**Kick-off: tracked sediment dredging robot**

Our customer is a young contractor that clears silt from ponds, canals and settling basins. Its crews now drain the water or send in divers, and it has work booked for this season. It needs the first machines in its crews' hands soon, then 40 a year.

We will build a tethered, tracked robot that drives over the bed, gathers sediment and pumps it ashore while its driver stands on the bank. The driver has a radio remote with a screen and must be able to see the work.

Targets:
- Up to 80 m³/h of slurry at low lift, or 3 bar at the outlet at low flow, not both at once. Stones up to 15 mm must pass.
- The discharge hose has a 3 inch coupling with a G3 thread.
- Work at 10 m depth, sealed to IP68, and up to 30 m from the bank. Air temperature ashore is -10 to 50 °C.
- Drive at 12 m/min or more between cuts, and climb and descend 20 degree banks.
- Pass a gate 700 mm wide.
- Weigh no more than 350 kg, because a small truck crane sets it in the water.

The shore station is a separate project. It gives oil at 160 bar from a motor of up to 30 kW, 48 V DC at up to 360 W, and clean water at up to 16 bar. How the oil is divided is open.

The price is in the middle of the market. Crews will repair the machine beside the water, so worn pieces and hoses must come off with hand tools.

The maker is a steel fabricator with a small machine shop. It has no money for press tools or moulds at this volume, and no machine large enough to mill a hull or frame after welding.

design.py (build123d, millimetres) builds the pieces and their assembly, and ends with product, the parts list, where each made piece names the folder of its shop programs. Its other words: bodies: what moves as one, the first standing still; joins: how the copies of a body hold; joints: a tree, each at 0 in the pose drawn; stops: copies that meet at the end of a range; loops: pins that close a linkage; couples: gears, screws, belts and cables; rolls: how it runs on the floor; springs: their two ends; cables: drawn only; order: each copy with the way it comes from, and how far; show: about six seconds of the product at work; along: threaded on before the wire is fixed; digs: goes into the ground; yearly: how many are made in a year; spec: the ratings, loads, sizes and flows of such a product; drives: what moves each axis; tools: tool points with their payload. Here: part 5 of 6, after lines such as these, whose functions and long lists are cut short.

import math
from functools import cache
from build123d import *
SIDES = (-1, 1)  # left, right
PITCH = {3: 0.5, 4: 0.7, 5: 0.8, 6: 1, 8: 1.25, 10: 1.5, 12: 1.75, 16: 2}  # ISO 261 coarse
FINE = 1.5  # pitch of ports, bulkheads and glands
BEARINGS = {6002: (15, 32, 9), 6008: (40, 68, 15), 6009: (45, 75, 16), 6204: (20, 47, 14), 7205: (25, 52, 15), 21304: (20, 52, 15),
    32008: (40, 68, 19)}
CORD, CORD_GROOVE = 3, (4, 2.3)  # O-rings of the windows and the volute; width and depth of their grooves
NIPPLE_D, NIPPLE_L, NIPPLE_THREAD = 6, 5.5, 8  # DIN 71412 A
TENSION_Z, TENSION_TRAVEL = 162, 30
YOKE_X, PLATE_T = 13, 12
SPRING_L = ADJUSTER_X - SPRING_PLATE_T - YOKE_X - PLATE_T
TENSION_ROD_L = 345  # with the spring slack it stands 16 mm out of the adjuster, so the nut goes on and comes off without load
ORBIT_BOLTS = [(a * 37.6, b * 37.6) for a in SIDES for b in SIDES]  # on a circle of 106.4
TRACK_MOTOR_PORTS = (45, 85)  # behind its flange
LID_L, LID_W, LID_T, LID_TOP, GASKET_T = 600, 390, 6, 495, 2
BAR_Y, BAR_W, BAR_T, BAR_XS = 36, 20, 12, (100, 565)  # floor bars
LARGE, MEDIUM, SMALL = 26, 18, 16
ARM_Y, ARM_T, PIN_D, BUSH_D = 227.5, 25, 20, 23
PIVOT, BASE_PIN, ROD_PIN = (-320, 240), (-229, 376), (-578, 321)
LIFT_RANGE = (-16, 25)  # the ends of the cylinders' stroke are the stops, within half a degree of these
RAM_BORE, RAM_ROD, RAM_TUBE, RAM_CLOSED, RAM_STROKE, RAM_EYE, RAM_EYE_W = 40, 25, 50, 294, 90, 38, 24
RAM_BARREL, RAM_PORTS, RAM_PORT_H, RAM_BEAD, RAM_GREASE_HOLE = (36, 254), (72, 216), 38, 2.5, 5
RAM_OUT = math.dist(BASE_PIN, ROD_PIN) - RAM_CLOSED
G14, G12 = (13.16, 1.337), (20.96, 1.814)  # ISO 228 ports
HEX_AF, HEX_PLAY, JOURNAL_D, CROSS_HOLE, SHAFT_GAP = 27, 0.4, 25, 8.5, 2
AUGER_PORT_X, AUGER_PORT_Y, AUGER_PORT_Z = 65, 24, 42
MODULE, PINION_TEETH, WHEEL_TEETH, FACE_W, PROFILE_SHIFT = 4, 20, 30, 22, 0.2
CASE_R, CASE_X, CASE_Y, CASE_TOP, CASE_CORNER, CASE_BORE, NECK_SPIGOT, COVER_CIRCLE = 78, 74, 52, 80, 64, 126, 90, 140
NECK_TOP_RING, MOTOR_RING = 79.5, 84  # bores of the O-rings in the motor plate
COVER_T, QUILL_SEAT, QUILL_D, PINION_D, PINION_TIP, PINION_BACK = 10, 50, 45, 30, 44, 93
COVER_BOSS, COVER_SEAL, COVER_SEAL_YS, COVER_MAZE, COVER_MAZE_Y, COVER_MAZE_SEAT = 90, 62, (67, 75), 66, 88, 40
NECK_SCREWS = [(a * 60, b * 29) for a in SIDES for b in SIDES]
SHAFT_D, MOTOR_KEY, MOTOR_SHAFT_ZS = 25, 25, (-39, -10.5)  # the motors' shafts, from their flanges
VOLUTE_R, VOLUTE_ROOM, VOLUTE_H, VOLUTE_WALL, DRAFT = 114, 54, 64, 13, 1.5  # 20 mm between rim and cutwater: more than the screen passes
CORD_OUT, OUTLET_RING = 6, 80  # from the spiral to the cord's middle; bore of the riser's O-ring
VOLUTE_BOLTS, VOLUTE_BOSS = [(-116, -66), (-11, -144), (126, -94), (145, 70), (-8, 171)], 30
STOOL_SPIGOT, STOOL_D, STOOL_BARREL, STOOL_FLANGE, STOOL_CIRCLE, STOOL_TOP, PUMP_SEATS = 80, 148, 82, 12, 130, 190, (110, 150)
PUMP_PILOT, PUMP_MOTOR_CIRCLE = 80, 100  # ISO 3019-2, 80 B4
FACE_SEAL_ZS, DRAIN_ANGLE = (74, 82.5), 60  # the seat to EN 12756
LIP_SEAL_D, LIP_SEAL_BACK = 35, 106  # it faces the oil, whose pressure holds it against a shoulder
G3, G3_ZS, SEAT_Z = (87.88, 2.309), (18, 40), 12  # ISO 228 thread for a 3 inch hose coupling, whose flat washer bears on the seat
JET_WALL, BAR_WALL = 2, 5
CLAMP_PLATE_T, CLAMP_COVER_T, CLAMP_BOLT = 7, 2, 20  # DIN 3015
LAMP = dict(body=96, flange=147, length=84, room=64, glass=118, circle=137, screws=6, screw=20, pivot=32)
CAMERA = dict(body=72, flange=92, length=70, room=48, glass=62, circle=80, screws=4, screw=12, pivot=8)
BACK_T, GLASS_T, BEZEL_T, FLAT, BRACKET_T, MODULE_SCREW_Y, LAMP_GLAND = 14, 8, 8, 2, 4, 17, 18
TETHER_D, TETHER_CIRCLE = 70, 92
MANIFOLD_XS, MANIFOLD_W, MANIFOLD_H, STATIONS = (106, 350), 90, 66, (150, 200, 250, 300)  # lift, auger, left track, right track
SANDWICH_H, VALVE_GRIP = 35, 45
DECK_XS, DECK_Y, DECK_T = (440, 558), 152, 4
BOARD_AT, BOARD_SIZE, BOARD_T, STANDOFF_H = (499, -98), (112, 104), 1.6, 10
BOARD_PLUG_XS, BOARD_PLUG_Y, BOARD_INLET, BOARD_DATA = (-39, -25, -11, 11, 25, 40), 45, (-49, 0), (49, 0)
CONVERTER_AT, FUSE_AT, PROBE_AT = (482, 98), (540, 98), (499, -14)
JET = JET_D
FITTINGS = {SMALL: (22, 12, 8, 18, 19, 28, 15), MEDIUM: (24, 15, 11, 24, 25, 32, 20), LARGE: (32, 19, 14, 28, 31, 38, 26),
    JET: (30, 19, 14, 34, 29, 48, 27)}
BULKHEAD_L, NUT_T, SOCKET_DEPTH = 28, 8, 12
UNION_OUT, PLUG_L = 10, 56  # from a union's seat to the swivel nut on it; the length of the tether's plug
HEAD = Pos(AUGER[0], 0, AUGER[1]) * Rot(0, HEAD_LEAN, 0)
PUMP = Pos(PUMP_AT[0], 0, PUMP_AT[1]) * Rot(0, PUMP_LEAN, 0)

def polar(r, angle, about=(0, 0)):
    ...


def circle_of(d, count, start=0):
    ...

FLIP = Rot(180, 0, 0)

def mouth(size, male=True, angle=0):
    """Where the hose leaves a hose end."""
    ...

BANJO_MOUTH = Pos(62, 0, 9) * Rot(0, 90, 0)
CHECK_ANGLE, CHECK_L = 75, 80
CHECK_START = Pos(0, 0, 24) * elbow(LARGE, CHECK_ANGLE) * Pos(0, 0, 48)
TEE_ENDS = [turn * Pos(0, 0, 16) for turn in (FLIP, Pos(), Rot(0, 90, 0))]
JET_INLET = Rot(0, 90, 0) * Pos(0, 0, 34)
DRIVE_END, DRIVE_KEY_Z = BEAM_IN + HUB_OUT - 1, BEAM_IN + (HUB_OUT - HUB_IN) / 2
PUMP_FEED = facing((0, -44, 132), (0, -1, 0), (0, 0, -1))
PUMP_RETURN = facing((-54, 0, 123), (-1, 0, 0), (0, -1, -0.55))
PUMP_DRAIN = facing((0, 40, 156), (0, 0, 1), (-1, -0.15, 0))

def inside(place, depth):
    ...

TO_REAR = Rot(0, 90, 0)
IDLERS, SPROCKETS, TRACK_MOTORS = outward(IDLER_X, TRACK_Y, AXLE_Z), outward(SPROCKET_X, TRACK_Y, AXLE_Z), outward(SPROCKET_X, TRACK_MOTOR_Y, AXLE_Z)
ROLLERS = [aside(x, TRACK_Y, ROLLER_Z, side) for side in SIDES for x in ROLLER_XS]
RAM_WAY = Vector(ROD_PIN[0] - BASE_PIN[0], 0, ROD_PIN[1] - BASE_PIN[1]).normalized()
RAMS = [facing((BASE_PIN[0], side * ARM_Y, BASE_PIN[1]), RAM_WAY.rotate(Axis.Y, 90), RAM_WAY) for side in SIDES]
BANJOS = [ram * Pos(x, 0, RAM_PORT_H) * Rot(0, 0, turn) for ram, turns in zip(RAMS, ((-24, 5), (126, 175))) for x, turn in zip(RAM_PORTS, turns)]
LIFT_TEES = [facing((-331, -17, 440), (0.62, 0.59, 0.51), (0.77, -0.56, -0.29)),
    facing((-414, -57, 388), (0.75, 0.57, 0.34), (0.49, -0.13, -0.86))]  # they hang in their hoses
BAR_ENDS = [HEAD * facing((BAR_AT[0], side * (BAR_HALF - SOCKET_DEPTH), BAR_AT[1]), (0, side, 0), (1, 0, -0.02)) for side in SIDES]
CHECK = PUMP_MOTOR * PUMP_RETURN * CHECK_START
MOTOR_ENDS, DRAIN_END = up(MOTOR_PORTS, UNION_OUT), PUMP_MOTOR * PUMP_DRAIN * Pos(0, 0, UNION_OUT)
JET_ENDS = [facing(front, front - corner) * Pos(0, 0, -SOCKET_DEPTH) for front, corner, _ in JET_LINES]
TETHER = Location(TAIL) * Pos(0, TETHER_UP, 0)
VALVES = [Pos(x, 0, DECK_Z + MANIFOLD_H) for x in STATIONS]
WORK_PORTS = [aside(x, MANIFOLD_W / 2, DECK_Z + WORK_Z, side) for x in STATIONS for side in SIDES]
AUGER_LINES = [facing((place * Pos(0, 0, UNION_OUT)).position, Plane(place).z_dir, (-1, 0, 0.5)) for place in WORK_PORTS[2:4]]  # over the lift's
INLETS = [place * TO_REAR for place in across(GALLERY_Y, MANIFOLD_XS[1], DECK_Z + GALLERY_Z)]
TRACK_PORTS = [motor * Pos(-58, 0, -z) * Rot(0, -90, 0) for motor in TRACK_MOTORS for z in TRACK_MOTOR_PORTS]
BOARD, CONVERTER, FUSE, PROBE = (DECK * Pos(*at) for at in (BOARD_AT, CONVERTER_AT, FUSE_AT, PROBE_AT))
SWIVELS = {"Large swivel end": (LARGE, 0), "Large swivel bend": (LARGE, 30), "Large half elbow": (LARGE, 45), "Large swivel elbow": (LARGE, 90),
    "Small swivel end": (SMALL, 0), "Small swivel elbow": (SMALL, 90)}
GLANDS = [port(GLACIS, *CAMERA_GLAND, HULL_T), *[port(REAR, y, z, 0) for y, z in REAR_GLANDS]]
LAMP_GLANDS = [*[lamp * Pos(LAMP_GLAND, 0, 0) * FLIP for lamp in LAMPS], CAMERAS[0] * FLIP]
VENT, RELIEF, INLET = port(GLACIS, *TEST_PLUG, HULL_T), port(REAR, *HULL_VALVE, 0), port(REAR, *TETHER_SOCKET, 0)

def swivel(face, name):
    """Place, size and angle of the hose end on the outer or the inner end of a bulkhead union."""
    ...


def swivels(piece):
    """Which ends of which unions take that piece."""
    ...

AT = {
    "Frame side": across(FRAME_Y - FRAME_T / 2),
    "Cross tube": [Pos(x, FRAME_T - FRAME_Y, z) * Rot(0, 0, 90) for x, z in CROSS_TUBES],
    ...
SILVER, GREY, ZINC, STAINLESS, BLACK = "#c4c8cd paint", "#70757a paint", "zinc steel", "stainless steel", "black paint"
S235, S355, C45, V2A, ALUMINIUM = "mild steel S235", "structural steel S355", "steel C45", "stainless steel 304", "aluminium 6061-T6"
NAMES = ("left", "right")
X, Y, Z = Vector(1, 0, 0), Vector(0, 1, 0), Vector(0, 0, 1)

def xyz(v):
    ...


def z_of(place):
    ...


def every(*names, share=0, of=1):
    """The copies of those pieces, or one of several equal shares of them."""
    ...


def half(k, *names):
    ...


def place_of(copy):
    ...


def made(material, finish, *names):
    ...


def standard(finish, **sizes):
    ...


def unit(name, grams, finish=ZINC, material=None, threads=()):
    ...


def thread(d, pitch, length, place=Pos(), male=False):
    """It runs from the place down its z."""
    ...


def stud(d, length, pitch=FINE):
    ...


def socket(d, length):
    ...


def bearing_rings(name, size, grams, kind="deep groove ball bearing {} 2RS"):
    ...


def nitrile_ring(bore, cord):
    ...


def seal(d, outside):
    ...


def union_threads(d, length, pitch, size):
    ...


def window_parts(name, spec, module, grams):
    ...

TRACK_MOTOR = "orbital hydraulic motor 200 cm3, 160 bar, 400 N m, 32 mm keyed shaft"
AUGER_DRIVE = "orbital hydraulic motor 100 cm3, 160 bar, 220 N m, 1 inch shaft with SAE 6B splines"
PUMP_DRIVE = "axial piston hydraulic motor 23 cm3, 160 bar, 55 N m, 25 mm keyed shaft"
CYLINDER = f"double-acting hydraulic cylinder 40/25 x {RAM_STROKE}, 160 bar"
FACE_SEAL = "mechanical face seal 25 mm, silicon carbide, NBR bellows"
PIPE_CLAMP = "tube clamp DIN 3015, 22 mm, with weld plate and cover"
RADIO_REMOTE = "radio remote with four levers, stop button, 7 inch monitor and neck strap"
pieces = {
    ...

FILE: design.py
    **made("alloy steel 42CrMo4", "steel", "Pinion shaft", "Impeller"),
    **made(C45, ZINC, "Manifold"),
    **made(V2A, STAINLESS, "Idler shield", "Pivot pin", "Spray bar", "Jet tube left", "Jet tube right", "Track adjuster", "Rail shim", "Weight shim",
        "Cover labyrinth ring", "Cap labyrinth ring"),
    **made(V2A, SILVER, "Intake screen"),
    **made("stainless steel 420", STAINLESS, "Roller axle", "Idler axle", "Auger shaft", "Hollow shaft", "Pump shaft"),  # hard under the seals
    **made("ductile iron", SILVER, "Volute"),
    **made("wear steel 450 HB", "steel", "Wear plate"),
    **made("spring steel", "#2f4a36 paint", "Track spring"),  # 60Si2CrVA to GB/T 1222, as in a small excavator's recoil spring
    **made(ALUMINIUM, "aluminium", "Spray bar block"),
    **made("aluminium 5052-H32", "aluminium", "Electrics tray"),
    **made("rubber NBR", "black rubber", "Lid gasket"),
    **made("FR4", "green plastic", "Driver board"),
    **window_parts("Lamp", LAMP, "LED module 24 V 20 W with reflector and thermal pad", 120),
    **window_parts("Camera", CAMERA, "video camera module 24 V 3 W", 80),
    **standard(STAINLESS, Pad_washer="ISO7089 M12", Pad_screw="ISO4762 M12x25", Weight_washer="ISO7089 M12", Weight_screw="ISO4762 M12x30",
        Roller_washer="ISO7089 M8", Roller_bolt="ISO4017 M8x25 with thread lock", Tension_rod=f"ROD M16x{TENSION_ROD_L}", Jam_nut="ISO4035 M16",
        Tension_nut="ISO7040 M16", Idler_washer="ISO7089 M10", Idler_bolt="ISO4017 M10x25 with thread lock", Track_motor_screw="ISO4762 M12x30",
        Sprocket_bolt="ISO4017 M12x25 with thread lock", Stud_nut="ISO4032 M8 with thread lock", Rail_washer="ISO7089 M10",
        Rail_screw="ISO4762 M10x30", Lid_screw="ISO7380 M8x16", Tether_screw="ISO4762 M6x12", Small_lock_nut="ISO4035 M16x1.5",
        Manifold_screw="ISO4762 M8x60", Tray_screw="ISO4762 M6x12 with thread lock", Board_screw="ISO4762 M3x6",
        Unit_screw="ISO4762 M4x8 with thread lock", Pin_bolt="ISO4017 M10x20 with thread lock", Motor_plate_screw="ISO4762 M8x30",
        Neck_top_screw="ISO4762 M8x20", Neck_foot_screw="ISO4762 M8x30", Cover_screw="ISO4762 M6x20", Pinion_bolt="ISO4017 M10x20 with thread lock",
        Auger_motor_bolt="ISO4017 M10x30", Cross_bolt="ISO4762 M8x140", Cross_nut="ISO7040 M8", Block_screw="ISO4762 M8x55",
        Bar_set_screw="ISO4026 M8x16", Cover_nut="ISO4032 M8 with thread lock", Volute_washer="ISO7089 M10", Volute_screw="ISO4762 M10x80",
        Riser_screw="ISO4762 M10x100", Housing_screw="ISO4762 M8x20", Impeller_bolt="ISO4017 M8x16 with thread lock",
        Pump_motor_screw="ISO4762 M8x25", Clamp_bolt="ISO4017 M6x40", Camera_bracket_screw="ISO4762 M6x20"),
    **standard("blackened steel", End_cap_screw="ISO4762 M10x20", Valve_screw="ISO4762 M5x90 class 12.9"),
    **bearing_rings("Roller bearing", 6002, 30),
    **bearing_rings("Idler bearing", 6204, 110),
    **bearing_rings("Auger bearing", 21304, 160, "self-aligning spherical roller bearing {}, greased"),
    **bearing_rings("Pinion bearing", 32008, 280, "taper roller bearing {}"),
    **bearing_rings("Pump bearing", 6008, 190),
    **bearing_rings("Wheel bearing", 6009, 250, "deep groove ball bearing {}"),
    **bearing_rings("Thrust bearing", 7205, 130, "angular contact ball bearing {} 2RS"),
    "Roller seal": seal(15, 32),
    "Idler seal": seal(20, 47),
    "Auger seal": seal(JOURNAL_D, BEARINGS[21304][1]),
    "Cover seal": seal(QUILL_D, COVER_SEAL),
    "Pump lip seal": seal(SHAFT_D, LIP_SEAL_D),
    "Grease nipple": unit("stainless grease nipple DIN 71412 A, M6", 3.1, STAINLESS, STAINLESS, stud(NIPPLE_D, NIPPLE_L, PITCH[NIPPLE_D])),
    "Cover O-ring": nitrile_ring(CASE_BORE - 3, 2),
    "Neck O-ring": nitrile_ring(NECK_SPIGOT - 3, 2),
    "Neck top O-ring": nitrile_ring(NECK_TOP_RING, 2),
    "Auger motor O-ring": nitrile_ring(MOTOR_RING, 2),
    "Housing O-ring": nitrile_ring(STOOL_SPIGOT - 3, 2),
    "Riser O-ring": nitrile_ring(OUTLET_RING, CORD),
    "Volute O-ring": unit("round O-ring ISO 3601, 325 x 3, NBR", 9, "black rubber", "rubber NBR"),
    "Pump motor O-ring": nitrile_ring(PUMP_PILOT - 1, 2),
    "Face seal": unit(FACE_SEAL, 90, STAINLESS, STAINLESS),
    "Face seal seat": unit(FACE_SEAL, 30, "dark grey plastic", "silicon carbide in an NBR cup"),
    "Sprocket key": unit("parallel key DIN 6885 A 10 x 8 x 50", 30, "steel"),
    "Wheel key": unit("parallel key DIN 6885 A 14 x 9 x 50", 46, "steel"),
    "Pinion key": unit("parallel key DIN 6885 A 8 x 7 x 45", 19, "steel"),
    "Small key": unit("parallel key DIN 6885 A 6 x 6 x 28", 7, "steel"),
    "Motor key": unit("parallel key DIN 6885 A 8 x 7 x 25", 10, "steel"),
    "Roller circlip": unit("internal circlip DIN 472 32 x 1.2", 2, "blackened steel", "spring steel"),
    "Idler circlip": unit("internal circlip DIN 472 47 x 1.75", 6, "blackened steel", "spring steel"),
    **{name: unit("internal circlip DIN 472 68 x 2.5", 18, "blackened steel", "spring steel") for name in ("Pinion circlip", "Pump circlip")},
    "Pinion shim": unit("shim ring 56 x 68 x 0.5", 4.6, "steel"),
    "Mesh shim": unit("shim ring DIN 988 30 x 42 x 0.5", 2.7, "steel"),
    "Impeller shim": unit("shim ring 20 x 40 x 0.5", 3.7, STAINLESS, STAINLESS),
    "Sprocket washer": unit("washer ISO 7094 M12", 43),
    **{name: unit("penny washer M10 x 40", 14, STAINLESS, STAINLESS) for name in ("Pivot washer", "Pinion washer")},
    "Pin washer": unit("washer ISO 7093 M10", 12, STAINLESS, STAINLESS),
    "Impeller washer": unit("washer ISO 7093 M8", 6, STAINLESS, STAINLESS),
    "Arm bush": unit("wrapped bronze plain bush ISO 3547, 20 x 23 x 25", 21, "bronze", "bronze"),
    **{name: unit("weld stud ISO 13918 M8 x 16", 6, SILVER, threads=[thread(8, PITCH[8], 16, Pos(0, 0, 16), True)])
        for name in ("Weld stud", "Cover stud")},
    "Lifting eye": unit("lifting eye bolt DIN 580 M16", 280, STAINLESS, STAINLESS, stud(16, 27, PITCH[16])),
    "Front lifting eye": unit("lifting eye bolt DIN 580 M12", 180, STAINLESS, STAINLESS, stud(12, 20.5, PITCH[12])),
    "Standoff": unit("hexagon standoff M3 x 10, male and female", 2, "brass", "brass",
        [*stud(3, 6, PITCH[3]), thread(3, PITCH[3], 7, Pos(0, 0, STANDOFF_H))]),
    "Screw plug": unit("screw plug DIN 908 M16 x 1.5 with sealing ring", 22, STAINLESS, STAINLESS, stud(SMALL, 11)),
    **{name: unit("screw plug DIN 908 M10 x 1 with sealing ring", 7, STAINLESS, STAINLESS, stud(10, 8, 1)) for name in ("Oil plug", "Manifold plug")},
    "Vent plug": unit("leak test plug M16 x 1.5 with O-ring", 50, "dark grey plastic", STAINLESS, stud(SMALL, 14)),
    "Hull relief valve": unit("pressure relief valve for underwater housings, M26 x 1.5, 18 mm bore, opens at 0.3 bar, with O-ring", 160, STAINLESS,
        STAINLESS, stud(LARGE, 16)),
    "Tether socket": unit("underwater bulkhead socket M16 x 1.5, 6 poles, 10 A, with O-ring and leads", 70, "brass", "brass",
        union_threads(SMALL, 16, FINE, SMALL)),
    "Tether plug": unit("underwater plug with locking sleeve, 6 poles, 10 A, moulded on the tether's cable", 40, "black rubber", "neoprene on brass",
        socket(SMALL, SOCKET_DEPTH)),
    "Cable gland": unit("cable gland M16 x 1.5, IP68, with O-ring", 35, "nickel", "brass", stud(SMALL, 14)),
    "Glacis seal": unit("bulkhead sealing washer M26, steel vulcanised in NBR", 15, "black rubber"),
    "Large lock nut": unit("bulkhead lock nut M26 x 1.5", 22, threads=socket(LARGE, NUT_T)),
    "Large bulkhead union": unit("bulkhead union ISO 8434-1, M26 x 1.5, with O-ring", 160, threads=union_threads(LARGE, BULKHEAD_L, FINE, LARGE)),
    "Small bulkhead union": unit("bulkhead union ISO 8434-1, M16 x 1.5, with O-ring", 70, threads=union_threads(SMALL, BULKHEAD_L, FINE, SMALL)),
    "Motor adapter": unit("stud adapter ISO 8434-1, G1/2 to M26 x 1.5, with sealing ring", 100, threads=union_threads(G12[0], 14, G12[1], LARGE)),
    **{name: unit("stud adapter ISO 8434-1, M16 x 1.5, with sealing ring", 50, threads=union_threads(SMALL, 12, FINE, SMALL))
        for name in ("Drain adapter", "Manifold adapter")},
    **{name: unit(f"hose {f'elbow of {angle} degrees' if angle else 'end'} DN{8 if size == SMALL else 16}, swivel nut M{size} x 1.5",
        (85 if size == SMALL else 240) + 15 * bool(angle), threads=socket(size, SOCKET_DEPTH)) for name, (size, angle) in
        {**SWIVELS, "Motor elbow": (LARGE, 90), "Motor half elbow": (LARGE, 45), "Drain elbow": (SMALL, DRAIN_ANGLE),
        "Manifold elbow": (SMALL, 90)}.items()},
    **{name: unit("hose end DN8, stud M16 x 1.5", 85, threads=stud(SMALL, 11)) for name in ("Manifold hose end", "Track motor hose end")},
    "Manifold inlet end": unit("hose end DN12, stud M18 x 1.5", 120, threads=stud(MEDIUM, 12)),
    "Banjo": unit("banjo hose end DN6 with hollow bolt G1/4", 140, "brass", threads=stud(G14[0], 11, G14[1])),
    "Lift tee": unit("tee M16 x 1.5 with three hose ends DN8", 340),
    "Check valve elbow": unit("adjustable elbow adapter, two studs G1/2", 260,
        threads=[*stud(G12[0], 14, G12[1]), thread(*G12, 14, CHECK_START * FLIP, True)]),
    "Check valve": unit("in-line check valve G1/2, 250 bar", 400, "#3d4754 paint",
        threads=[thread(*G12, 16, FLIP), thread(*G12, 16, Pos(0, 0, CHECK_L))]),
    "Check valve hose end": unit("hose end DN16, stud G1/2", 230, threads=stud(G12[0], 14, G12[1])),
    "Jet hose end": unit("hose end DN19 with cutting ring for 22 mm tube", 220, STAINLESS, STAINLESS),
    "Jet elbow": unit("hose elbow DN19 with cutting ring for 22 mm tube", 280, STAINLESS, STAINLESS),
    "Jet tee": unit("cutting ring tee ISO 8434-1 for 22 mm tube, branch G1/2", 300, STAINLESS, STAINLESS, [thread(*G12, 14, JET_INLET)]),
    "Jet nozzle": unit("solid jet nozzle 2 mm, M8 x 1", 12, STAINLESS, STAINLESS, stud(8, BAR_WALL, 1)),
    "Clamp plate": unit(PIPE_CLAMP, 60, SILVER, threads=[thread(6, PITCH[6], CLAMP_PLATE_T, Pos(0, side * CLAMP_BOLT, CLAMP_PLATE_T))
        for side in SIDES]),
    "Clamp half": unit(PIPE_CLAMP, 45, "aluminium", "aluminium"),
    "Clamp cover": unit(PIPE_CLAMP, 28),
    "Rubber track": unit("rubber track 130 x 60 x 33 with steel cores", 8500, "#2a2a28 rubber", "rubber"),
    "Track motor": unit(TRACK_MOTOR, 6900, SILVER, "cast iron",
        [thread(SMALL, FINE, 14, Pos(-58, 0, -z) * Rot(0, -90, 0)) for z in TRACK_MOTOR_PORTS]),
    "Track motor shaft": unit(TRACK_MOTOR, 1000, "steel", threads=[thread(12, PITCH[12], 26, Pos(0, 0, DRIVE_END))]),
    "Auger motor": unit(AUGER_DRIVE, 6600, SILVER, "cast iron",
        [thread(*G12, 16, Pos(AUGER_PORT_X, side * AUGER_PORT_Y, AUGER_PORT_Z) * TO_REAR) for side in SIDES]),
    "Auger motor shaft": unit(AUGER_DRIVE, 420, "steel"),
    "Pump motor": unit(PUMP_DRIVE, 7000, SILVER, "cast iron",
        [thread(*G12, 16, PUMP_FEED), thread(*G12, 16, PUMP_RETURN), thread(SMALL, FINE, 14, PUMP_DRAIN)]),
    "Pump motor shaft": unit(PUMP_DRIVE, 420, "steel"),
    "Lift cylinder": unit(CYLINDER, 2000, SILVER, threads=[thread(*G14, 12, Pos(x, 0, RAM_PORT_H)) for x in RAM_PORTS]),
    "Lift cylinder rod": unit(CYLINDER, 1300, "chrome"),
    "Bevel pinion": unit(f"hardened straight bevel gear, module {MODULE}, {PINION_TEETH} teeth", 780, "steel"),
    "Bevel wheel": unit(f"hardened straight bevel gear, module {MODULE}, {WHEEL_TEETH} teeth", 1650, "steel"),
    "Counterbalance valve": unit("double counterbalance sandwich valve ISO 4401-03, 210 bar", 1300),
    "Relief valve": unit("cross-port relief sandwich valve ISO 4401-03, 140 bar", 1300),
    "Directional valve": unit("4/3 solenoid valve ISO 4401-03 with 0.6 mm throttle insert, 24 V 30 W", 2000, "#24486e paint"),
    "Proportional valve": unit("4/3 proportional solenoid valve ISO 4401-03, 24 V 30 W", 2000, "#24486e paint"),
    "Converter": unit("potted DC converter 48 V to 24 V, 15 A, 360 W", 280, "aluminium", "aluminium"),
    "Fuse box": unit("terminal box with 10 A blade fuse, 58 V", 40, "black plastic", "PA6"),
    "Leak probe": unit("optical leak probe M8 x 1 for water and oil, 5 V, open collector", 8, "black plastic", "PA6", stud(8, BAR_T + DECK_T - 2, 1)),
    "Tether head": unit("moulded end of the tether: 48 V supply lead, data pairs and five hoses", 900, "black plastic",
        "polyurethane on stainless steel", [thread(6, PITCH[6], 10, Pos(x, y, 0)) for x, y in circle_of(TETHER_CIRCLE, 3, 90)]),
    **{f"Remote {part}": unit(RADIO_REMOTE, grams, finish, {"strap": "polyester webbing", "buckle": STAINLESS, "screen": "glass"}.get(part, "ABS"))
        for part, grams, finish in (
        ("case", 1400, "#f2561d plastic"), ("panel", 350, "#d9dbde plastic"), ("guard", 70, "#39404b plastic"), ("lever", 60, "black plastic"),
            ("stop button", 30, "#5a1a16 plastic"), ("latch", 15, "#1c1f24 plastic"),
        ("monitor", 400, "#1c1f24 plastic"), ("screen", 40, "#0b0e13 plastic"), ("strap", 110, "#22262e plastic"), ("buckle", 15, STAINLESS))},
}
pieces["Idler yoke"]["threads"] = [thread(16, PITCH[16], PLATE_T, Rot(0, -90, 0))]
pieces["Electrics tray"]["threads"] = [thread(8, 1, DECK_T, Pos(*PROBE_AT, DECK_T))]
pieces["Hose socket"]["threads"] = [thread(*G3, G3_ZS[1] - G3_ZS[0], Pos(0, 0, G3_ZS[1]))]

ROLLING = ("Track roller", "Roller bearing outer ring", "Roller circlip", "Roller seal")
bodies = {
    "frame": [],
    **{f"{name} sprocket": half(k, "Track motor shaft", "Sprocket key", "Sprocket hub", "Sprocket", "Sprocket washer", "Sprocket bolt")
        for k, name in enumerate(NAMES)},
    **{f"{name} tensioner": half(k, "Idler yoke", "Tensioner slider", "Idler prong", "Tension rod", "Jam nut", "Tension nut", "Idler axle",
        "Idler bearing inner ring", "Idler shield", "Idler washer", "Idler bolt") for k, name in enumerate(NAMES)},
    **{f"{name} idler": half(k, "Idler", "Idler bearing outer ring", "Idler circlip", "Idler seal") for k, name in enumerate(NAMES)},
    **{f"roller {k + 1}": every(*ROLLING, share=k, of=len(ROLLERS)) for k in range(len(ROLLERS))},
    **{f"{name} cylinder": half(k, "Lift cylinder", "Banjo") for k, name in enumerate(NAMES)},
    **{f"{name} rod": half(k, "Lift cylinder rod") for k, name in enumerate(NAMES)},

    "head": [
        *every("Lift arm", "Arm skin", "Arm bush", "Outer lug", "Inner lug", "Hood shell", "Hood side", "Cutting edge", "Intake screen",
            "Pedestal cheek", "Pedestal front", "Pedestal back", "Motor plate", "Motor plate screw", "Gear case", "Gear neck", "Neck top screw",
            "Neck foot screw", "Neck O-ring", "Neck top O-ring", "Gear cover", "Cover O-ring", "Cover screw", "Cover seal",
            "Wheel bearing outer ring", "Pinion bearing outer ring", "Pinion shim", "Pinion circlip", "Auger motor O-ring", "Auger motor",
            "Auger motor bolt", "Motor adapter", "Motor elbow", "Motor half elbow", "Auger end cap", "End cap screw", "Auger bearing outer ring",
            "Auger seal", "Spray bar", "Spray bar block", "Block screw", "Bar set screw", "Jet nozzle", "Jet elbow", "Pump base", "Suction duct",
            "Duct end", "Cover stud", "Duct cover", "Cover nut", "Wear plate", "Volute", "Volute O-ring", "Volute washer", "Volute screw",
            "Riser screw", "Pump housing", "Housing O-ring", "Housing screw", "Face seal seat", "Pump lip seal", "Thrust bearing outer ring",
            "Pump bearing outer ring", "Pump circlip", "Oil plug", "Pump motor O-ring", "Pump motor", "Pump motor screw", "Drain adapter",
            "Drain elbow", "Check valve elbow", "Check valve", "Check valve hose end", "Riser O-ring", "Riser flange", "Riser pipe", "Hose socket",
            "Socket lug", "Grease nipple"),
        *every("Lift tee"),
        *every("Pivot pin", "Pin bolt", share=2, of=3), *half(1, "Pin washer"), "Screw plug-3",
    ],
    "auger": every("Auger shaft", "Auger tube", "Auger hub", "Left hand flight", "Right hand flight", "Auger paddle", "Cross bolt", "Cross nut",
        "Auger bearing inner ring", "Hollow shaft", "Bevel wheel", "Wheel key", "Wheel bearing inner ring", "Auger core", "Cover labyrinth ring",
        "Cap labyrinth ring"),
    "pinion": every("Pinion shaft", "Bevel pinion", "Mesh shim", "Pinion key", "Pinion washer", "Pinion bolt", "Pinion bearing inner ring",
        "Auger motor shaft"),
    "impeller": every("Pump shaft", "Impeller", "Impeller shim", "Impeller washer", "Impeller bolt", "Face seal", "Thrust bearing inner ring",
        "Pump bearing inner ring", "Pump motor shaft", "Small key", "Motor key"),
}


def joined(kind, *pairs):
    """Each copy of the first piece with the copy of the second that it belongs to."""
    return [[copy, f"{base}-{k * len(AT[base]) // len(AT[name]) + 1}", kind] for name, base in pairs for k, copy in enumerate(every(name))]


joins = [
    *[[tube, side, "weld"] for tube in every("Cross tube") for side in every("Frame side")],
    *joined("weld", ("Beam plate", "Tensioner housing"), ("Beam plate", "Beam end box"), ("Beam plate", "Beam end plate"),
        ("Beam end box", "Beam end plate"), ("Spring seat", "Tensioner housing"), ("Track motor plate", "Beam end plate"),
        ("Tensioner slider", "Idler yoke"), ("Idler prong", "Idler yoke"), ("Sprocket", "Sprocket hub")),
    *[[pad, half(k, "Beam plate")[0], "weld"] for k in range(2) for pad in half(k, "Beam pad")],
    *joined("weld", *[(name, "Hull floor") for name in ("Floor bar", "Hull rail", "Hull rear wall", "Hull nose", "Hull side left",
        "Hull side right")], *[(side, name) for side in ("Hull side left", "Hull side right")
        for name in ("Hull rear wall", "Hull nose", "Hull rim")], ("Hull rim", "Hull rear wall"), ("Hull rim", "Hull nose"),
        ("Fork plate", "Hull nose"), ("Fork plate", "Hull floor"), ("Fork plate", "Fork cap"), ("Weld stud", "Hull rear wall"),
        ("Eye boss", "Hull rear wall")),
    ["Clamp plate-1", "Hull side left-1", "weld"],
    ["Clamp plate-2", "Hull side right-1", "weld"],
    *joined("weld", *[(name, "Hood shell") for name in ("Hood side", "Cutting edge", "Intake screen", "Lift arm", "Arm skin", "Outer lug",
        "Inner lug", "Pedestal cheek", "Pedestal front", "Pedestal back", "Pump base", "Suction duct")], ("Hood side", "Cutting edge"),
        ("Arm skin", "Lift arm"), ("Outer lug", "Arm skin"), ("Arm skin", "Pump base"), ("Pedestal cheek", "Pedestal front"),
        ("Pedestal cheek", "Pedestal back"), ("Suction duct", "Pump base"), ("Duct end", "Suction duct"), ("Duct end", "Pump base"),
        ("Cover stud", "Suction duct"), ("Riser pipe", "Riser flange"), ("Hose socket", "Riser pipe"), ("Socket lug", "Hose socket"),
        ("Auger hub", "Auger core"), ("Auger hub", "Auger tube"), ("Auger paddle", "Auger tube")),
    ["Right hand flight-1", "Auger tube-1", "weld"],
    ["Left hand flight-1", "Auger tube-2", "weld"],
    *joined("press", ("Roller bearing outer ring", "Track roller"), ("Roller seal", "Track roller"), ("Idler bearing outer ring", "Idler"),
        ("Idler seal", "Idler"), ("Arm bush", "Lift arm"), ("Cover seal", "Gear cover"), ("Wheel bearing inner ring", "Hollow shaft"),
        ("Pinion bearing inner ring", "Pinion shaft"), ("Auger bearing outer ring", "Auger end cap"), ("Auger seal", "Auger end cap"),
        ("Thrust bearing inner ring", "Pump shaft"), ("Pump bearing inner ring", "Pump shaft"), ("Pump lip seal", "Pump housing"),
        ("Face seal seat", "Pump housing"), ("Face seal", "Pump shaft"), ("Cover labyrinth ring", "Hollow shaft"),
        ("Cap labyrinth ring", "Auger shaft")),
    *joined("snap", ("Roller circlip", "Track roller"), ("Idler circlip", "Idler"), ("Pinion circlip", "Gear neck"),
        ("Pump circlip", "Pump housing")),
    *joined("crimp", ("Jet elbow", "Spray bar"), ("Jet tube left", "Jet tee"), ("Jet tube right", "Jet tee")),
    ["Jet hose end-1", "Jet tube left-1", "crimp"],
    ["Jet hose end-2", "Jet tube right-1", "crimp"],
    ["Remote case-1", "Lid-1", "rests"],
]


def joint(name, base, place, axis=Y, kind="hinge", moves=None, **more):
    return {"name": name, "type": kind, "on": base, "moves": moves or name, "at": xyz(place.position), "axis": xyz(axis), **more}


joints = [
    *[joint(f"{name} sprocket", "frame", SPROCKETS[k], -Y) for k, name in enumerate(NAMES)],
    *[joint(f"{name} tensioner", "frame", AT["Idler yoke"][k], X, "slide", range=[0, TENSION_TRAVEL]) for k, name in enumerate(NAMES)],
    *[joint(f"{name} idler", f"{name} tensioner", IDLERS[k], -Y) for k, name in enumerate(NAMES)],
    *[joint(f"roller {k + 1}", "frame", place, -Y) for k, place in enumerate(ROLLERS)],
    joint("lift", "frame", Pos(PIVOT[0], 0, PIVOT[1]), moves="head", range=list(LIFT_RANGE)),
    *[joint(f"{name} cylinder", "frame", RAMS[k]) for k, name in enumerate(NAMES)],
    *[joint(f"{name} rod", f"{name} cylinder", RAMS[k], RAM_WAY, "slide", range=[-RAM_OUT, RAM_STROKE - RAM_OUT]) for k, name in enumerate(NAMES)],
    joint("auger", "head", HEAD, -Y),
    joint("pinion", "head", HEAD, z_of(HEAD)),
    joint("impeller", "head", PUMP, z_of(PUMP)),
]

# ---------------------------------------------------------------- order of assembly


def put(pieces, way, travel):
    return [{"put": list(pieces), "from": xyz(way), "travel": travel}]


def each(pieces, way, travel):
    return [step for piece in pieces for step in put([piece], way, travel)]


def fit(pieces, travel):
    """Each comes down its own z, or up it if the travel is negative."""
    ways = {}
    for piece in pieces:
        ways.setdefault(tuple(xyz(z_of(place_of(piece)) * math.copysign(1, travel))), []).append(piece)
    return [step for way, alike in ways.items() for step in put(alike, way, abs(travel))]


def in_turn(names, travel, **share):
    return [step for name in names for step in fit(every(name, **share), travel)]


def led(pieces, *moves):
    return [{"put": list(pieces), "path": [xyz(move) for move in moves]}]


def on_unions(face, where=""):
    """The hose ends on the outer or the inner end of the bulkhead unions whose names begin so."""
    return [f"{piece}-{k + 1}" for piece in SWIVELS for k, (side, name) in enumerate(swivels(piece)) if side == face and name.startswith(where)]


def through_hatch(pieces):
    """Down through the hull's opening, across to its line, and along that into place."""
    steps = []
    for piece in pieces:
        way = z_of(place_of(piece)) * 30
        free = place_of(piece).position + way
        steps += led([piece], way, X * (LID_L / 2 - free.X), Y * -free.Y + Z, Z * 220)
    return steps


def from_above(pieces, *moves):
    """Down into the room before the hull, and along its own line into place."""
    return [step for piece in pieces for step in led([piece], z_of(place_of(piece)) * 18, *moves)]


def group(name, first, *steps):
    return [{"group": name, "steps": [{"put": [first]}, *[step for some in steps for step in some]]}]


def rings(name, **share):
    return every(f"{name} inner ring", f"{name} outer ring", **share)


def wheel(name, rim, kind, k, of):
    share = dict(share=k, of=of)
    return group(name, f"{rim}-{k + 1}", fit(every(f"{kind} axle", **share), 110), fit(rings(f"{kind} bearing", **share), 30),
        in_turn([f"{kind} circlip"], 20, **share), *[fit(every(f"{kind} seal", share=2 * k + n, of=2 * of), 20) for n in range(2)],
        in_turn(["Idler shield"] * (kind == "Idler"), 10, **share))


def track_unit(k):
    name, out, share = NAMES[k], Y * SIDES[k], dict(share=k, of=2)
    (inner, outer), (near, far) = half(k, "Beam plate"), half(k, "Idler prong")
    rollers = range(2 * k, 2 * k + 2)
    return [
        *[step for n in rollers for step in wheel(f"roller {n + 1}", "Track roller", "Roller", n, len(ROLLERS))],
        *wheel(f"{name} idler", "Idler", "Idler", k, 2),
        *group(f"{name} fork", f"Idler yoke-{k + 1}", put(half(k, "Tensioner slider"), X, 20), put([near, far], -X, 20),
            put(half(k, "Tension rod"), X, 30), put(half(k, "Jam nut"), -X, 20), put([f"@{name} idler"], -X, 130),
            in_turn(("Idler washer", "Idler bolt"), 30, **share), each(half(k, "Track spring", "Spring plate"), X, 340)),
        *group(f"{name} sprocket", f"Sprocket hub-{k + 1}", fit(half(k, "Sprocket"), 50)),
        *group(f"{name} track unit", inner, put(half(k, "Tensioner housing", "Beam end box"), out, 30), put([outer], out, 30),
            put(half(k, "Spring seat"), Z, 90), put(half(k, "Beam end plate"), X, 30), put(half(k, "Track motor plate"), X, 30),
            put(half(k, "Beam pad"), -out, 30), put([f"@roller {n + 1}" for n in rollers], -Z, 80),
            in_turn(("Axle keeper", "Roller washer", "Roller bolt"), 30, **share), led(half(k, "Track adjuster"), X * 18, Z * 70),
            put([f"@{name} fork"], -X, 340), led(half(k, "Tension nut"), X * 52, out * 24, X * -44, Z * 70),
            fit(half(k, "Track motor", "Track motor shaft"), -100), fit(half(k, "Track motor screw"), 160),
            fit(half(k, "Track motor hose end"), 20), fit(half(k, "Sprocket key"), 70), put([f"@{name} sprocket"], out, 100),
            in_turn(("Sprocket washer", "Sprocket bolt"), 50, **share),
            [{"put": half(k, "Rubber track"), "in_place": "threaded"}]),  # it is levered on with the idler drawn back by the tension nut
    ]


def window_group(name, k, of, gland):
    share, n = dict(share=k, of=of), len(AT[f"{name} housing"])
    return group(f"{name.lower()} {k + 1}", f"{name} housing-{k + 1}", fit([f"Cable gland-{gland}"], 20),
        in_turn((f"{name} module", f"{name} module screw"), 100, **share), fit([f"{name} O-ring-{k + 1}"], 20),
        in_turn([f"{name} glass"], 20, **share), fit([f"{name} O-ring-{n + k + 1}"], 10),
        in_turn((f"{name} bezel", f"{name} bezel screw"), 20, **share))


UP_HEAD, UP_PUMP = z_of(HEAD), z_of(PUMP)
DOWN_TO_PUMP = UP_PUMP * 90, Z * 400
MOUTH = -Plane(HEAD).x_dir
order = [
    *track_unit(0),
    *track_unit(1),
    *group("hull", "Hull floor-1", put(every("Floor bar"), Z, 20), put(every("Hull rail"), -Z, 20), put(every("Hull rear wall"), X, 20),
        put(every("Hull nose"), -X, 90), put(every("Hull side left"), -Y, 110), put(every("Hull side right"), Y, 110), put(every("Hull rim"), Z, 40),
        put(every("Fork plate"), -X * 4 - Z, 180), put(every("Fork cap"), Z, 90), in_turn(("Weld stud", "Eye boss", "Clamp plate"), 40),
        in_turn(("Glacis seal", "Large bulkhead union", "Small bulkhead union", "Vent plug", "Hull relief valve", "Tether socket"), 40),
        fit(every("Cable gland")[: len(GLANDS)], 30), through_hatch(every("Large lock nut", "Small lock nut")),
        fit(on_unions("outer", ("front auger", "front lift", "floor")), 20), fit(every("Lamp bracket"), 40), fit(half(1, "Stud nut"), 160),
        put(every("Rear tray"), X, 160), fit(half(0, "Stud nut"), 300), in_turn(("Lifting eye", "Front lifting eye"), 30)),
    *group("valve block", "Manifold-1", fit(every("Screw plug")[:2], 20), fit(every("Manifold plug"), 20),
        in_turn(("Manifold hose end", "Manifold inlet end", "Manifold adapter", "Manifold elbow", "Counterbalance valve", "Relief valve",
        "Directional valve", "Proportional valve"), 20), fit(every("Valve screw"), 110)),
    *group("electrics", "Electrics tray-1", in_turn(("Standoff", "Driver board", "Board screw", "Converter", "Fuse box", "Unit screw",
        "Leak probe"), 40)),
    *group("pinion", "Pinion shaft-1", fit(rings("Pinion bearing", share=0, of=2), -80), fit(rings("Pinion bearing", share=1, of=2), -40),
        fit(every("Mesh shim"), -60), fit(every("Pinion key"), 20)),
    *group("neck", "Gear neck-1", put(["@pinion"], UP_HEAD, 160), in_turn(("Pinion shim", "Pinion circlip"), 20), fit(every("Neck O-ring"), -10),
        fit(every("Neck top O-ring"), 10), fit(every("Bevel pinion"), -60), in_turn(("Pinion washer", "Pinion bolt"), 30), fit(["Oil plug-1"], 30)),
    *group("bevel wheel", "Hollow shaft-1", fit(every("Wheel key"), 20), fit(every("Bevel wheel"), 100), fit(rings("Wheel bearing"), 40)),
    *[step for k in range(2) for step in group(f"cover {k + 1}", f"Gear cover-{k + 1}", each(half(k, "Cover seal"), Y * SIDES[k], 20),
        fit(half(k, "Cover O-ring"), -10), fit([f"Grease nipple-{k + 1}"], 50))],
    *group("gearbox", "Gear case-1", put(["@bevel wheel"], Y, 140), put(["@cover 1"], -Y, 45), put(["@cover 2"], Y, 45),
        in_turn(("Cover screw", "Cover labyrinth ring"), 30), fit(["Screw plug-3"], 20), put(["@neck"], UP_HEAD, 50),
        *[led([screw], UP_HEAD * 35, Plane(HEAD).x_dir * math.copysign(40, x)) for screw, (x, _) in zip(every("Neck foot screw"), NECK_SCREWS)]),
    *[step for k in range(2) for step in group(f"core {k + 1}", f"Auger core-{k + 1}", fit(half(k, "Auger hub")[:1], -20),
        fit(half(k, "Auger hub")[1:], 20))],
    *[step for k in range(2) for step in group(f"auger shaft {k + 1}", f"Auger shaft-{k + 1}", fit(half(k, "Cap labyrinth ring"), -50))],
    *[step for k, hand in enumerate(("Right", "Left"))
        for step in group(f"auger {k + 1}", f"Auger tube-{k + 1}", put([f"@core {k + 1}"], -Y * SIDES[k], 140),
        fit(every(f"{hand} hand flight"), 190), *[put([paddle], Plane(place_of(paddle)).x_dir, 60) for paddle in half(k, "Auger paddle")])],
    *[step for k in range(2) for step in group(f"end cap {k + 1}", f"Auger end cap-{k + 1}", fit(rings("Auger bearing", share=k, of=2), -50),
        each(half(k, "Auger seal")[::-1], -Y * SIDES[k], 30), fit([f"Grease nipple-{k + 3}"], 30))],
    *group("pump shaft", "Pump shaft-1", fit(rings("Thrust bearing", share=1, of=2), -130), fit(rings("Thrust bearing", share=0, of=2), -120),
        fit(rings("Pump bearing"), 40)),
    *group("pump housing", "Pump housing-1", fit(every("Pump lip seal"), 70), put(["@pump shaft"], UP_PUMP, 190), fit(every("Pump circlip"), 40),
        fit(every("Face seal", "Face seal seat"), -80), fit(every("Oil plug")[1:], 50), fit(every("Pump motor O-ring"), 10),
        fit(every("Housing O-ring"), -15)),
    *group("pump", "Volute-1", put(["@pump housing"], UP_PUMP, 60),
        *[led([screw], UP_PUMP * 25, (place_of(screw).position - (PUMP * Pos(0, 0, VOLUTE_H + STOOL_FLANGE)).position) * 0.3, UP_PUMP * 120)
        for screw in every("Housing screw")], fit(every("Impeller shim"), -60), fit(every("Small key"), 20), fit(every("Impeller"), -70),
        in_turn(("Impeller washer", "Impeller bolt"), 40), fit(every("Volute O-ring"), -10), fit(every("Riser O-ring"), 10)),
    *group("riser", "Riser flange-1", put(every("Riser pipe"), Z, 30), put(every("Hose socket"), Z, 20), put(every("Socket lug"), Z, 20)),
    *group("pump motor", "Pump motor shaft-1", fit(every("Motor key"), 20)),
    *group("spray bar", "Spray bar-1", put(["Spray bar block-1"], -Y, 120), put(["Spray bar block-2"], Y, 120),
        in_turn(("Jet nozzle", "Bar set screw", "Jet elbow"), 30)),
    *group("head", "Hood shell-1", put(["Hood side-1"], -Y, 20), put(["Hood side-2"], Y, 20), put(every("Pedestal cheek"), UP_HEAD, 40),
        each(every("Pedestal front", "Pedestal back"), UP_HEAD, 90),
        fit(every("Cutting edge"), -20), put(every("Intake screen"), Plane(HEAD).x_dir, 60),
        put(every("Suction duct"), Plane(PUMP).x_dir, 260), put(every("Duct end"), Plane(AT["Duct end"][0]).x_dir, 20),
        put(every("Pump base"), Plane(PUMP).x_dir, 260), fit(every("Cover stud"), 20),
        each(every("Lift arm", "Arm skin"), Plane(PUMP).x_dir, 260), each(every("Outer lug", "Inner lug"), X + Z, 200), fit(every("Arm bush"), 40),
        in_turn(("Duct cover", "Cover nut"), 20), in_turn(("Motor plate", "Motor plate screw"), 40),
        put(["@gearbox"], -UP_HEAD, 380), fit(every("Neck top screw"), 30),
        put(["@auger 1", "@auger 2"], MOUTH, 260), put(["@auger shaft 1"], -Y, 280), put(["@auger shaft 2"], Y, 280), fit(every("Cross bolt"), 150),
        led(every("Cross nut"), MOUTH * -14, UP_HEAD * -200), put(["@end cap 1"], -Y, 50), put(["@end cap 2"], Y, 50),
        fit(every("End cap screw"), 40), fit(every("Auger motor O-ring"), 20), fit(every("Auger motor", "Auger motor shaft"), 50),
        *[led([bolt], UP_HEAD * 31, Y * math.copysign(50, y)) for bolt, (_, y) in zip(every("Auger motor bolt"), ORBIT_BOLTS)],
        fit(every("Wear plate"), 200)),
    *window_group("Lamp", 0, 2, len(GLANDS) + 1),
    *window_group("Lamp", 1, 2, len(GLANDS) + 2),
    *window_group("Camera", 0, 1, len(GLANDS) + 3),
    *group("jet tubes", "Jet tee-1", put(every("Jet tube left"), -Y, 40), put(every("Jet tube right"), Y, 40), fit(every("Jet hose end"), 40),
        fit(every("Clamp half")[::2], 30)),
    {"put": ["Frame side-1"]},
    *put(every("Cross tube"), Y, 20),
    *put(["Frame side-2"], Y, 20),
    *put(every("Counterweight"), X, 110),
    *put(every("Weight shim"), X, 110),
    *in_turn(("Weight washer", "Weight screw"), 40),
    *put(["@left track unit"], -Y, 160),
    *put(["@right track unit"], Y, 160),
    *in_turn(("Pad washer", "Pad screw"), 40),
    *put(["@hull"], Z, 120),
    *put(every("Rail shim"), -X, 640),
    *in_turn(("Rail washer", "Rail screw"), 160),
    *put(["@electrics"], Z, 200),
    *fit(every("Tray screw"), 200),
    *through_hatch(on_unions("inner", ("front", "rear"))),
    *fit(on_unions("inner", "floor"), 200),
    *put(["@valve block"], Z, 200),
    *fit(every("Manifold screw"), 200),
    *put(["@head"], -X, 300),
    *[step for k in range(2) for step in put(half(k, "Lift cylinder", "Lift cylinder rod"), Z, 250)],
    *fit(every("Pivot pin"), -55),
    *in_turn(("Pivot washer", "Pin washer", "Pin bolt"), 60),
    *led(["@pump"], *DOWN_TO_PUMP),  # after the pins, which go in from the inside
    *led(["@riser"], *DOWN_TO_PUMP),
    *led(every("Volute washer")[: len(VOLUTE_BOLTS)], *DOWN_TO_PUMP),
    *[step for side, washer in zip(SIDES, every("Volute washer")[len(VOLUTE_BOLTS) :])
        for step in led([washer], UP_PUMP * 10, Y * side * 12, UP_PUMP * 400)],
    *led(every("Volute screw"), *DOWN_TO_PUMP),
    *fit(every("Riser screw"), 400),
    *from_above(on_unions("outer", "front pump"), -X * 40, Z * 400),
    *from_above(on_unions("outer", "front drain"), Z * 400),
    *put(["@pump motor"], UP_PUMP, 300),
    *in_turn(("Pump motor", "Pump motor screw"), 300),
    *from_above(every("Motor adapter", "Motor elbow", "Motor half elbow", "Drain adapter", "Drain elbow", "Check valve elbow"), UP_HEAD * 300),
    *in_turn(("Check valve", "Check valve hose end"), 18),
    *fit(every("Banjo"), 60),
    *put(["@spray bar"], UP_HEAD, 150),
    *fit(every("Block screw"), 60),
    *put(["Lift tee-2"], Z - Y * 2, 250),
    *put(["Lift tee-1"], Z - Y * 2 - X, 250),
    *in_turn(("Camera bracket", "Camera bracket screw"), 30),
    *fit(every("Tether head"), -20),
    *fit(every("Tether screw"), 20),
    *led([*on_unions("outer", "rear"), *every("Tether plug")], X * 145, Z * 250),
    *put(["@lamp 1", "@lamp 2"], Z, 160),
    *put(["@camera 1"], Z, 80),
    *in_turn(("Lamp pivot screw", "Camera pivot screw"), 20),
    *put(["@jet tubes"], Z, 80),
    *fit(every("Clamp half")[1::2], 30),
    *in_turn(("Clamp cover", "Clamp bolt", "Lid gasket", "Lid", "Lid screw"), 40),
    *put(every(*[name for name in AT if name.startswith("Remote")]), Z, 40),
]

# ---------------------------------------------------------------- hoses and cables


def end(body, place):
    return body, place.position, z_of(place)


def line(d, start, *more, finish="black rubber"):
    """From one end to the other; a point between, with or without its direction, lies on the body last named."""
    *between, last = more
    body, through = start[0], [[start[0], xyz(start[1]), xyz(start[2])]]
    for point in between:
        if isinstance(point, str):
            body = point
        else:
            through.append([body, *point] if len(point) == 2 else [body, list(point)])
    return {"d": d, "finish": finish, "through": [*through, [last[0], xyz(last[1]), xyz(-last[2])]]}


def wrapped(d, start, body, points, *more):
    """A hose whose first free stretch lies in spiral wrap, and the wrap."""
    path = Edge.make_spline([Vector(point) for point in points])
    steps, shares = round(6 * path.length / WRAP_PITCH), [k / len(points) for k in range(len(points) + 1)]
    turns = [xyz((path.location_at(k / steps, frame_method=FrameMethod.CORRECTED) * Pos(polar(d / 2 - 0.5, 60 * k))).position)
        for k in range(steps + 1)]
    return line(d, start, body, *[(xyz(path @ share), xyz(path % share)) for share in shares], *more), {"d": WRAP_D, "finish": "black plastic",
        "through": [[body, point] for point in turns]}


def outer(name, face="outer"):
    place, size, angle = swivel(face, name)
    return end("frame", place * mouth(size, False, angle))


def inner(name):
    return outer(name, "inner")


def stud_end(place, size=SMALL):
    return end("frame", place * mouth(size))


def gland(place):
    """Where a lamp's or the camera's lead starts: on its module, behind the gland."""
    return end("frame", place * Pos(0, 0, -BACK_T))


def via_gland(place, way=-1):
    return [(xyz((place * Pos(0, 0, z)).position), xyz(z_of(place) * way)) for z in (23, -16)[::-way]]


def tether(x, y):
    return end("frame", TETHER * Pos(x, y, 10))


def banjo(k):
    return end(f"{NAMES[k // 2]} cylinder", BANJOS[k] * BANJO_MOUTH)


def tee(k, stub):
    return end("head", LIFT_TEES[k] * TEE_ENDS[stub] * mouth(SMALL, False))


def terminal(place, x, y, z, way=Z):
    return "frame", (place * Pos(x, y, z)).position, way


def board_plug(x, y):
    return terminal(BOARD, x, y, STANDOFF_H + BOARD_T)


def coil_lead(k, side):
    """From a valve's plug along the top of the hull, and down to its socket."""
    lane, x, y = side * (112 - 6 * k), BOARD_AT[0] + BOARD_PLUG_XS[k], BOARD_AT[1] + side * BOARD_PLUG_Y
    z = 482 - 5 * k if side < 0 else 467 + 5 * k
    return line(WIRE, terminal(VALVES[k], 0, side * 80, SANDWICH_H + 52, Y * side), ((STATIONS[k] + 30, lane, z), (1, 0, 0)),
        ((x - 70, lane, z), (1, 0, 0)), (x - 10, y + 34, z) if side > 0 else (x - 22, y + 4, z - 8), ((x, y, 425), (0, 0, -1)),
        board_plug(BOARD_PLUG_XS[k], side * BOARD_PLUG_Y))


THIN, MIDDLE, THICK, CABLE, WIRE, WRAP_D, WRAP_PITCH, SLEEVE_D = FITTINGS[SMALL][6], FITTINGS[MEDIUM][6], FITTINGS[LARGE][6], 7, 4, 4, 16, 40
RETURN_ARCH = [((831, 180, 409), (0.5, -0.1, 0.85)), ((848, 147, 495), (0.1, -0.6, 0.8)), ((852, 88, 528), (0.1, -1, 0.05)),
    ((862, 36, 510), (0.5, -0.7, -0.55))]  # in a chafe sleeve

# Oil: the shore pack has two pumps, so that neither circuit can starve the other. A fixed one gives 58 l/min, switched ashore, to the slurry
# pump's motor alone: 2400 rpm, and no more when it draws air. A pressure-compensated one holds 160 bar at the manifold up to 28 l/min: the auger
# takes 16, both tracks 9 and the lift 3. The drain runs alone. All drives at their ratings take 23 kW of oil, so the pack has a 30 kW motor.
# Both feeds and both returns are DN16 in the tether: 30 m cost the manifold 3.5 bar each way with warm oil, and the pump's motor 7.
# The drain is DN16 in the tether too, with a DN12 tail, so that cold oil doesn't back up against the motor's shaft seal
# The hoses are EN 857 2SC of the tight-bend kind, for 250 bar: DN8 bends to a radius of 38, DN12 to 60, DN16 to 68.
# Over the lift's range no hose bends tighter than three diameters; the lift's hoses loop wide to their tees for it
# 48 V, 8 A comes down the tether through the 10 A fuse to the converter. The shore's and the remote's stop buttons drop the pack and this rail.
# 24 V, 15 A from the converter feeds the board: eight coil outputs of 1.25 A (four at a time) and two lamps of 0.85 A, each behind a 2 A fuse, and
# the camera behind one of 0.5 A.
# 5 V, 0.1 A from the board's regulator feeds its controller, the leak probe and the RS-485 driver; commands and video use pairs in the tether's cable.
cables = [
    line(46, end("frame", inside(TETHER, 45)), ("frame", Vector(1120, 0, 425), -X)),
    line(THICK, outer("rear pump feed"), (722, -92, 478), (745, -76, 560), (788, -41, 588), (838, -15, 558), tether(17, 12)),
    line(THICK, outer("rear pump return"), (725, 68, 445), (802, 38, 457), tether(-18, -12)),
    line(THICK, outer("rear valve return"), (735, 152, 368), (790, 178, 368), *RETURN_ARCH, tether(-14, 16)),
    {"d": SLEEVE_D, "finish": "black rubber", "through": [["frame", *point] for point in RETURN_ARCH]},
    line(THICK, outer("rear valve feed"), (745, -27, 403), (811, -21, 444), tether(18, -14)),
    line(MIDDLE, outer("rear drain"), (737, 28, 393), (824, 5, 433), tether(0, -26)),
    line(8, tether(2, -6), (825, 1, 464), (728, -2, 434), end("frame", INLET * Pos(0, 0, UNION_OUT + PLUG_L))),
    line(8, end("frame", inside(INLET, 16)), (550, 22, 418), (540, 82, 392), terminal(FUSE, 0, -8, 28)),
    # Inside the hull
    line(THICK, inner("rear pump feed"), (421, -122, 436), (353, -203, 411), (262, -253, 385), (159, -232, 365), inner("floor pump feed")),
    line(THICK, inner("rear pump return"), (402, 8, 440), (313, -117, 454), (162, -131, 455), (93, -93, 439), inner("front pump return")),
    line(MIDDLE, inner("rear drain"), (347, 114, 404), (199, 82, 386), inner("front drain")),
    line(MIDDLE, inner("rear valve feed"), (457, -25, 331), stud_end(INLETS[0], MEDIUM)),
    line(MIDDLE, inner("rear valve return"), (481, 60, 355), (446, 31, 334), stud_end(INLETS[1], MEDIUM)),
    line(THIN, stud_end(WORK_PORTS[0]), (131, -147, 372), (76, -169, 402), inner("front lift A")),
    line(THIN, stud_end(WORK_PORTS[1]), (131, 147, 372), (76, 169, 402), inner("front lift B")),
    line(MIDDLE, end("frame", AUGER_LINES[0] * mouth(SMALL, False, 90)), (109, -104, 400), inner("front auger B")),
    line(MIDDLE, end("frame", AUGER_LINES[1] * mouth(SMALL, False, 90)), (100, 113, 396), inner("front auger A")),
    line(THIN, stud_end(WORK_PORTS[4]), (276, -165, 348), (340, -184, 347), (380, -158, 348), inner("floor 0")),
    line(THIN, stud_end(WORK_PORTS[5]), (263, 187, 341), (325, 222, 336), (378, 197, 343), inner("floor 1")),
    line(THIN, stud_end(WORK_PORTS[6]), (295, -175, 365), (337, -220, 369), (402, -208, 358), inner("floor 2")),
    line(THIN, stud_end(WORK_PORTS[7]), (310, 154, 364), (355, 185, 368), (407, 168, 358), inner("floor 3")),
    # Under the floor
    line(THIN, outer("floor 0"), (293, -84, 221), (280, -115, 178), (310, -136, 145), (385, -138, 135), stud_end(TRACK_PORTS[0])),
    line(THIN, outer("floor 1"), (288, 81, 228), (276, 23, 199), (316, -25, 170), (376, -76, 143), stud_end(TRACK_PORTS[1])),
    line(THIN, outer("floor 3"), (328, 83, 223), (312, 115, 183), (335, 136, 149), (391, 139, 130), stud_end(TRACK_PORTS[2])),
    line(THIN, outer("floor 2"), (331, -93, 227), (307, -51, 202), (339, 28, 175), (379, 77, 144), stud_end(TRACK_PORTS[3])),
    line(THICK, end("head", MOTOR_ENDS[1] * mouth(LARGE, False, 90)), (-271, -107, 357), (-231, -134, 284),
        "frame", (-159, -141, 234), (-75, -128, 219), outer("floor pump feed")),
    *wrapped(THICK, end("head", CHECK * Pos(0, 0, CHECK_L) * mouth(LARGE)), "head",
        [(-455, -88, 436), (-478, -120, 399), (-470, -158, 328), (-414, -175, 274), (-330, -159, 260)], (-269, -122, 274),
        "frame", (-201, -85, 295), outer("front pump return")),
    line(MIDDLE, end("head", DRAIN_END * mouth(SMALL, False, DRAIN_ANGLE)), (-219, 52, 600), (-314, 174, 556), (-302, 169, 468),
        "frame", (-246, 98, 444), outer("front drain")),
    *wrapped(THICK, end("head", MOTOR_ENDS[0] * mouth(LARGE, False, 90)), "right cylinder",
        [(-357, 28, 456), (-360, 31, 512), (-341, 24, 564), (-302, 23, 605), (-252, 37, 626), (-202, 63, 621), (-166, 99, 596), (-139, 138, 562),
        (-112, 156, 516)], outer("front auger A")),
    *wrapped(THICK, end("head", MOTOR_ENDS[2] * mouth(LARGE, False, 45)), "head", [(-339, -72, 361), (-318, -100, 369), (-300, -129, 389)],
        "left cylinder", (-231, -149, 454), "frame", (-152, -121, 492), outer("front auger B")),
    line(THIN, banjo(0), (-399, -186, 391), (-421, -154, 381), "head", (-421, -114, 378), (-401, -80, 386), tee(0, 0)),
    line(THIN, tee(0, 1), (-261, 51, 484), (-231, 88, 488), "right cylinder", (-222, 126, 466), (-241, 149, 432), banjo(2)),
    line(THIN, banjo(1), (-544, -226, 374), (-568, -204, 361), (-577, -178, 339),
        "head", (-567, -152, 319), (-542, -129, 313), (-512, -118, 326), (-489, -112, 347), tee(1, 0)),
    line(THIN, tee(1, 1), (-322, 15, 423), (-293, 61, 426), "right cylinder", (-285, 115, 424), (-301, 167, 417), (-338, 205, 408), banjo(3)),
    line(THIN, tee(0, 2), (-249, -97, 403), (-249, -145, 380), (-251, -179, 339), (-225, -193, 295), "frame", (-179, -189, 268), (-129, -175, 275),
        outer("front lift A")),
    line(THIN, tee(1, 2), (-333, -79, 285), (-267, -77, 271), (-210, -41, 268), "frame", (-182, 18, 255), (-171, 87, 248), (-138, 143, 268),
        outer("front lift B")),
    *[line(FITTINGS[JET][6], end("frame", JET_ENDS[k] * mouth(JET, False)), (-168, side * 276, 417), (-220, side * 280, 320), (-286, side * 282, 243),
        "head", (-356, side * 282, 241), (-428, side * 275, 296), (-485, side * 264, 358), end("head", BAR_ENDS[k] * mouth(JET, False, 90)))
        for k, side in enumerate(SIDES)],
    # Electrics
    line(CABLE, terminal(FUSE, 0, 28, 14, Y), (532, 152, 325), (505, 154, 326), terminal(CONVERTER, 14, 37, 15, Y)),
    line(CABLE, terminal(CONVERTER, -14, -37, 15, -Y), (478, 22, 332), (472, -6, 360), (458, -45, 362), (450, -81, 350), board_plug(*BOARD_INLET)),
    line(WIRE, terminal(FUSE, 0, -28, 14, -Y), (556, 0, 330), (556, -62, 352), board_plug(*BOARD_DATA)),
    line(WIRE, terminal(PROBE, 0, 0, 4), (500, -4, 345), (505, -12, 380), (508, -58, 380), (526, -68, 368), ((539, -53, 345), (0, 0, -1)),
        board_plug(BOARD_PLUG_XS[5], BOARD_PLUG_Y)),
    *[coil_lead(k, side) for k in range(len(STATIONS)) for side in SIDES],
    line(CABLE, gland(LAMP_GLANDS[0]), via_gland(LAMP_GLANDS[0], 1)[1], *via_gland(GLANDS[1]), (540, -160, 374),
        board_plug(BOARD_PLUG_XS[4], -BOARD_PLUG_Y)),
    line(CABLE, gland(LAMP_GLANDS[1]), via_gland(LAMP_GLANDS[1], 1)[1], *via_gland(GLANDS[2]), (535, 170, 394), (512, 110, 410), (518, 0, 410),
        (523, -46, 390), board_plug(BOARD_PLUG_XS[4], BOARD_PLUG_Y)),
    line(CABLE, gland(LAMP_GLANDS[2]), via_gland(LAMP_GLANDS[2], 1)[1], (-97, -200, 500), *via_gland(GLANDS[0]), (40, -200, 440), (140, -218, 432),
        (400, -215, 420), (510, -182, 412), (538, -146, 390), board_plug(BOARD_PLUG_XS[5], -BOARD_PLUG_Y)),
]

product = {
    "name": "Tracked sediment dredging robot",
    "yearly": 40,
    "pieces": pieces,
    "bodies": bodies,
    "joins": joins,
    "joints": joints,
    "stops": [{"joint": f"{name} tensioner", "at": at, "between": half(k, *pair)} for k, name in enumerate(NAMES)
        for at, pair in ((0, ("Tension nut", "Track adjuster")), (TENSION_TRAVEL, ("Tensioner slider", "Spring plate")))],
    "springs": [{"copy": f"Track spring-{k + 1}", "from": [f"{name} tensioner", xyz(place.position)],
        "to": ["frame", xyz(place.position + X * SPRING_L)]} for k, (name, place) in enumerate(zip(NAMES, AT["Track spring"]))],
    "loops": [{"between": [f"{name} rod", "head"], "at": [ROD_PIN[0], side * ARM_Y, ROD_PIN[1]], "axis": [0, 1, 0]}
        for name, side in zip(NAMES, SIDES)],
    "couples": [
        *[{"follows": f"{name} idler", "drive": f"{name} sprocket", "between": [f"Idler-{k + 1}", f"Sprocket-{k + 1}"],
            "belt": f"Rubber track-{k + 1}"} for k, name in enumerate(NAMES)],
        *[{"follows": f"roller {k + 1}", "drive": f"{NAMES[k // 2]} sprocket", "between": [f"Track roller-{k + 1}", f"Sprocket-{k // 2 + 1}"],
            "belt": f"Rubber track-{k // 2 + 1}"} for k in range(len(ROLLERS))],
        {"follows": "pinion", "drive": "auger", "ratio": WHEEL_TEETH / PINION_TEETH, "between": ["Bevel pinion-1", "Bevel wheel-1"]},
    ],
    "rolls": {"along": [-1, 0, 0], "wheels": [[f"{name} sprocket", f"Sprocket-{k + 1}"] for k, name in enumerate(NAMES)]},
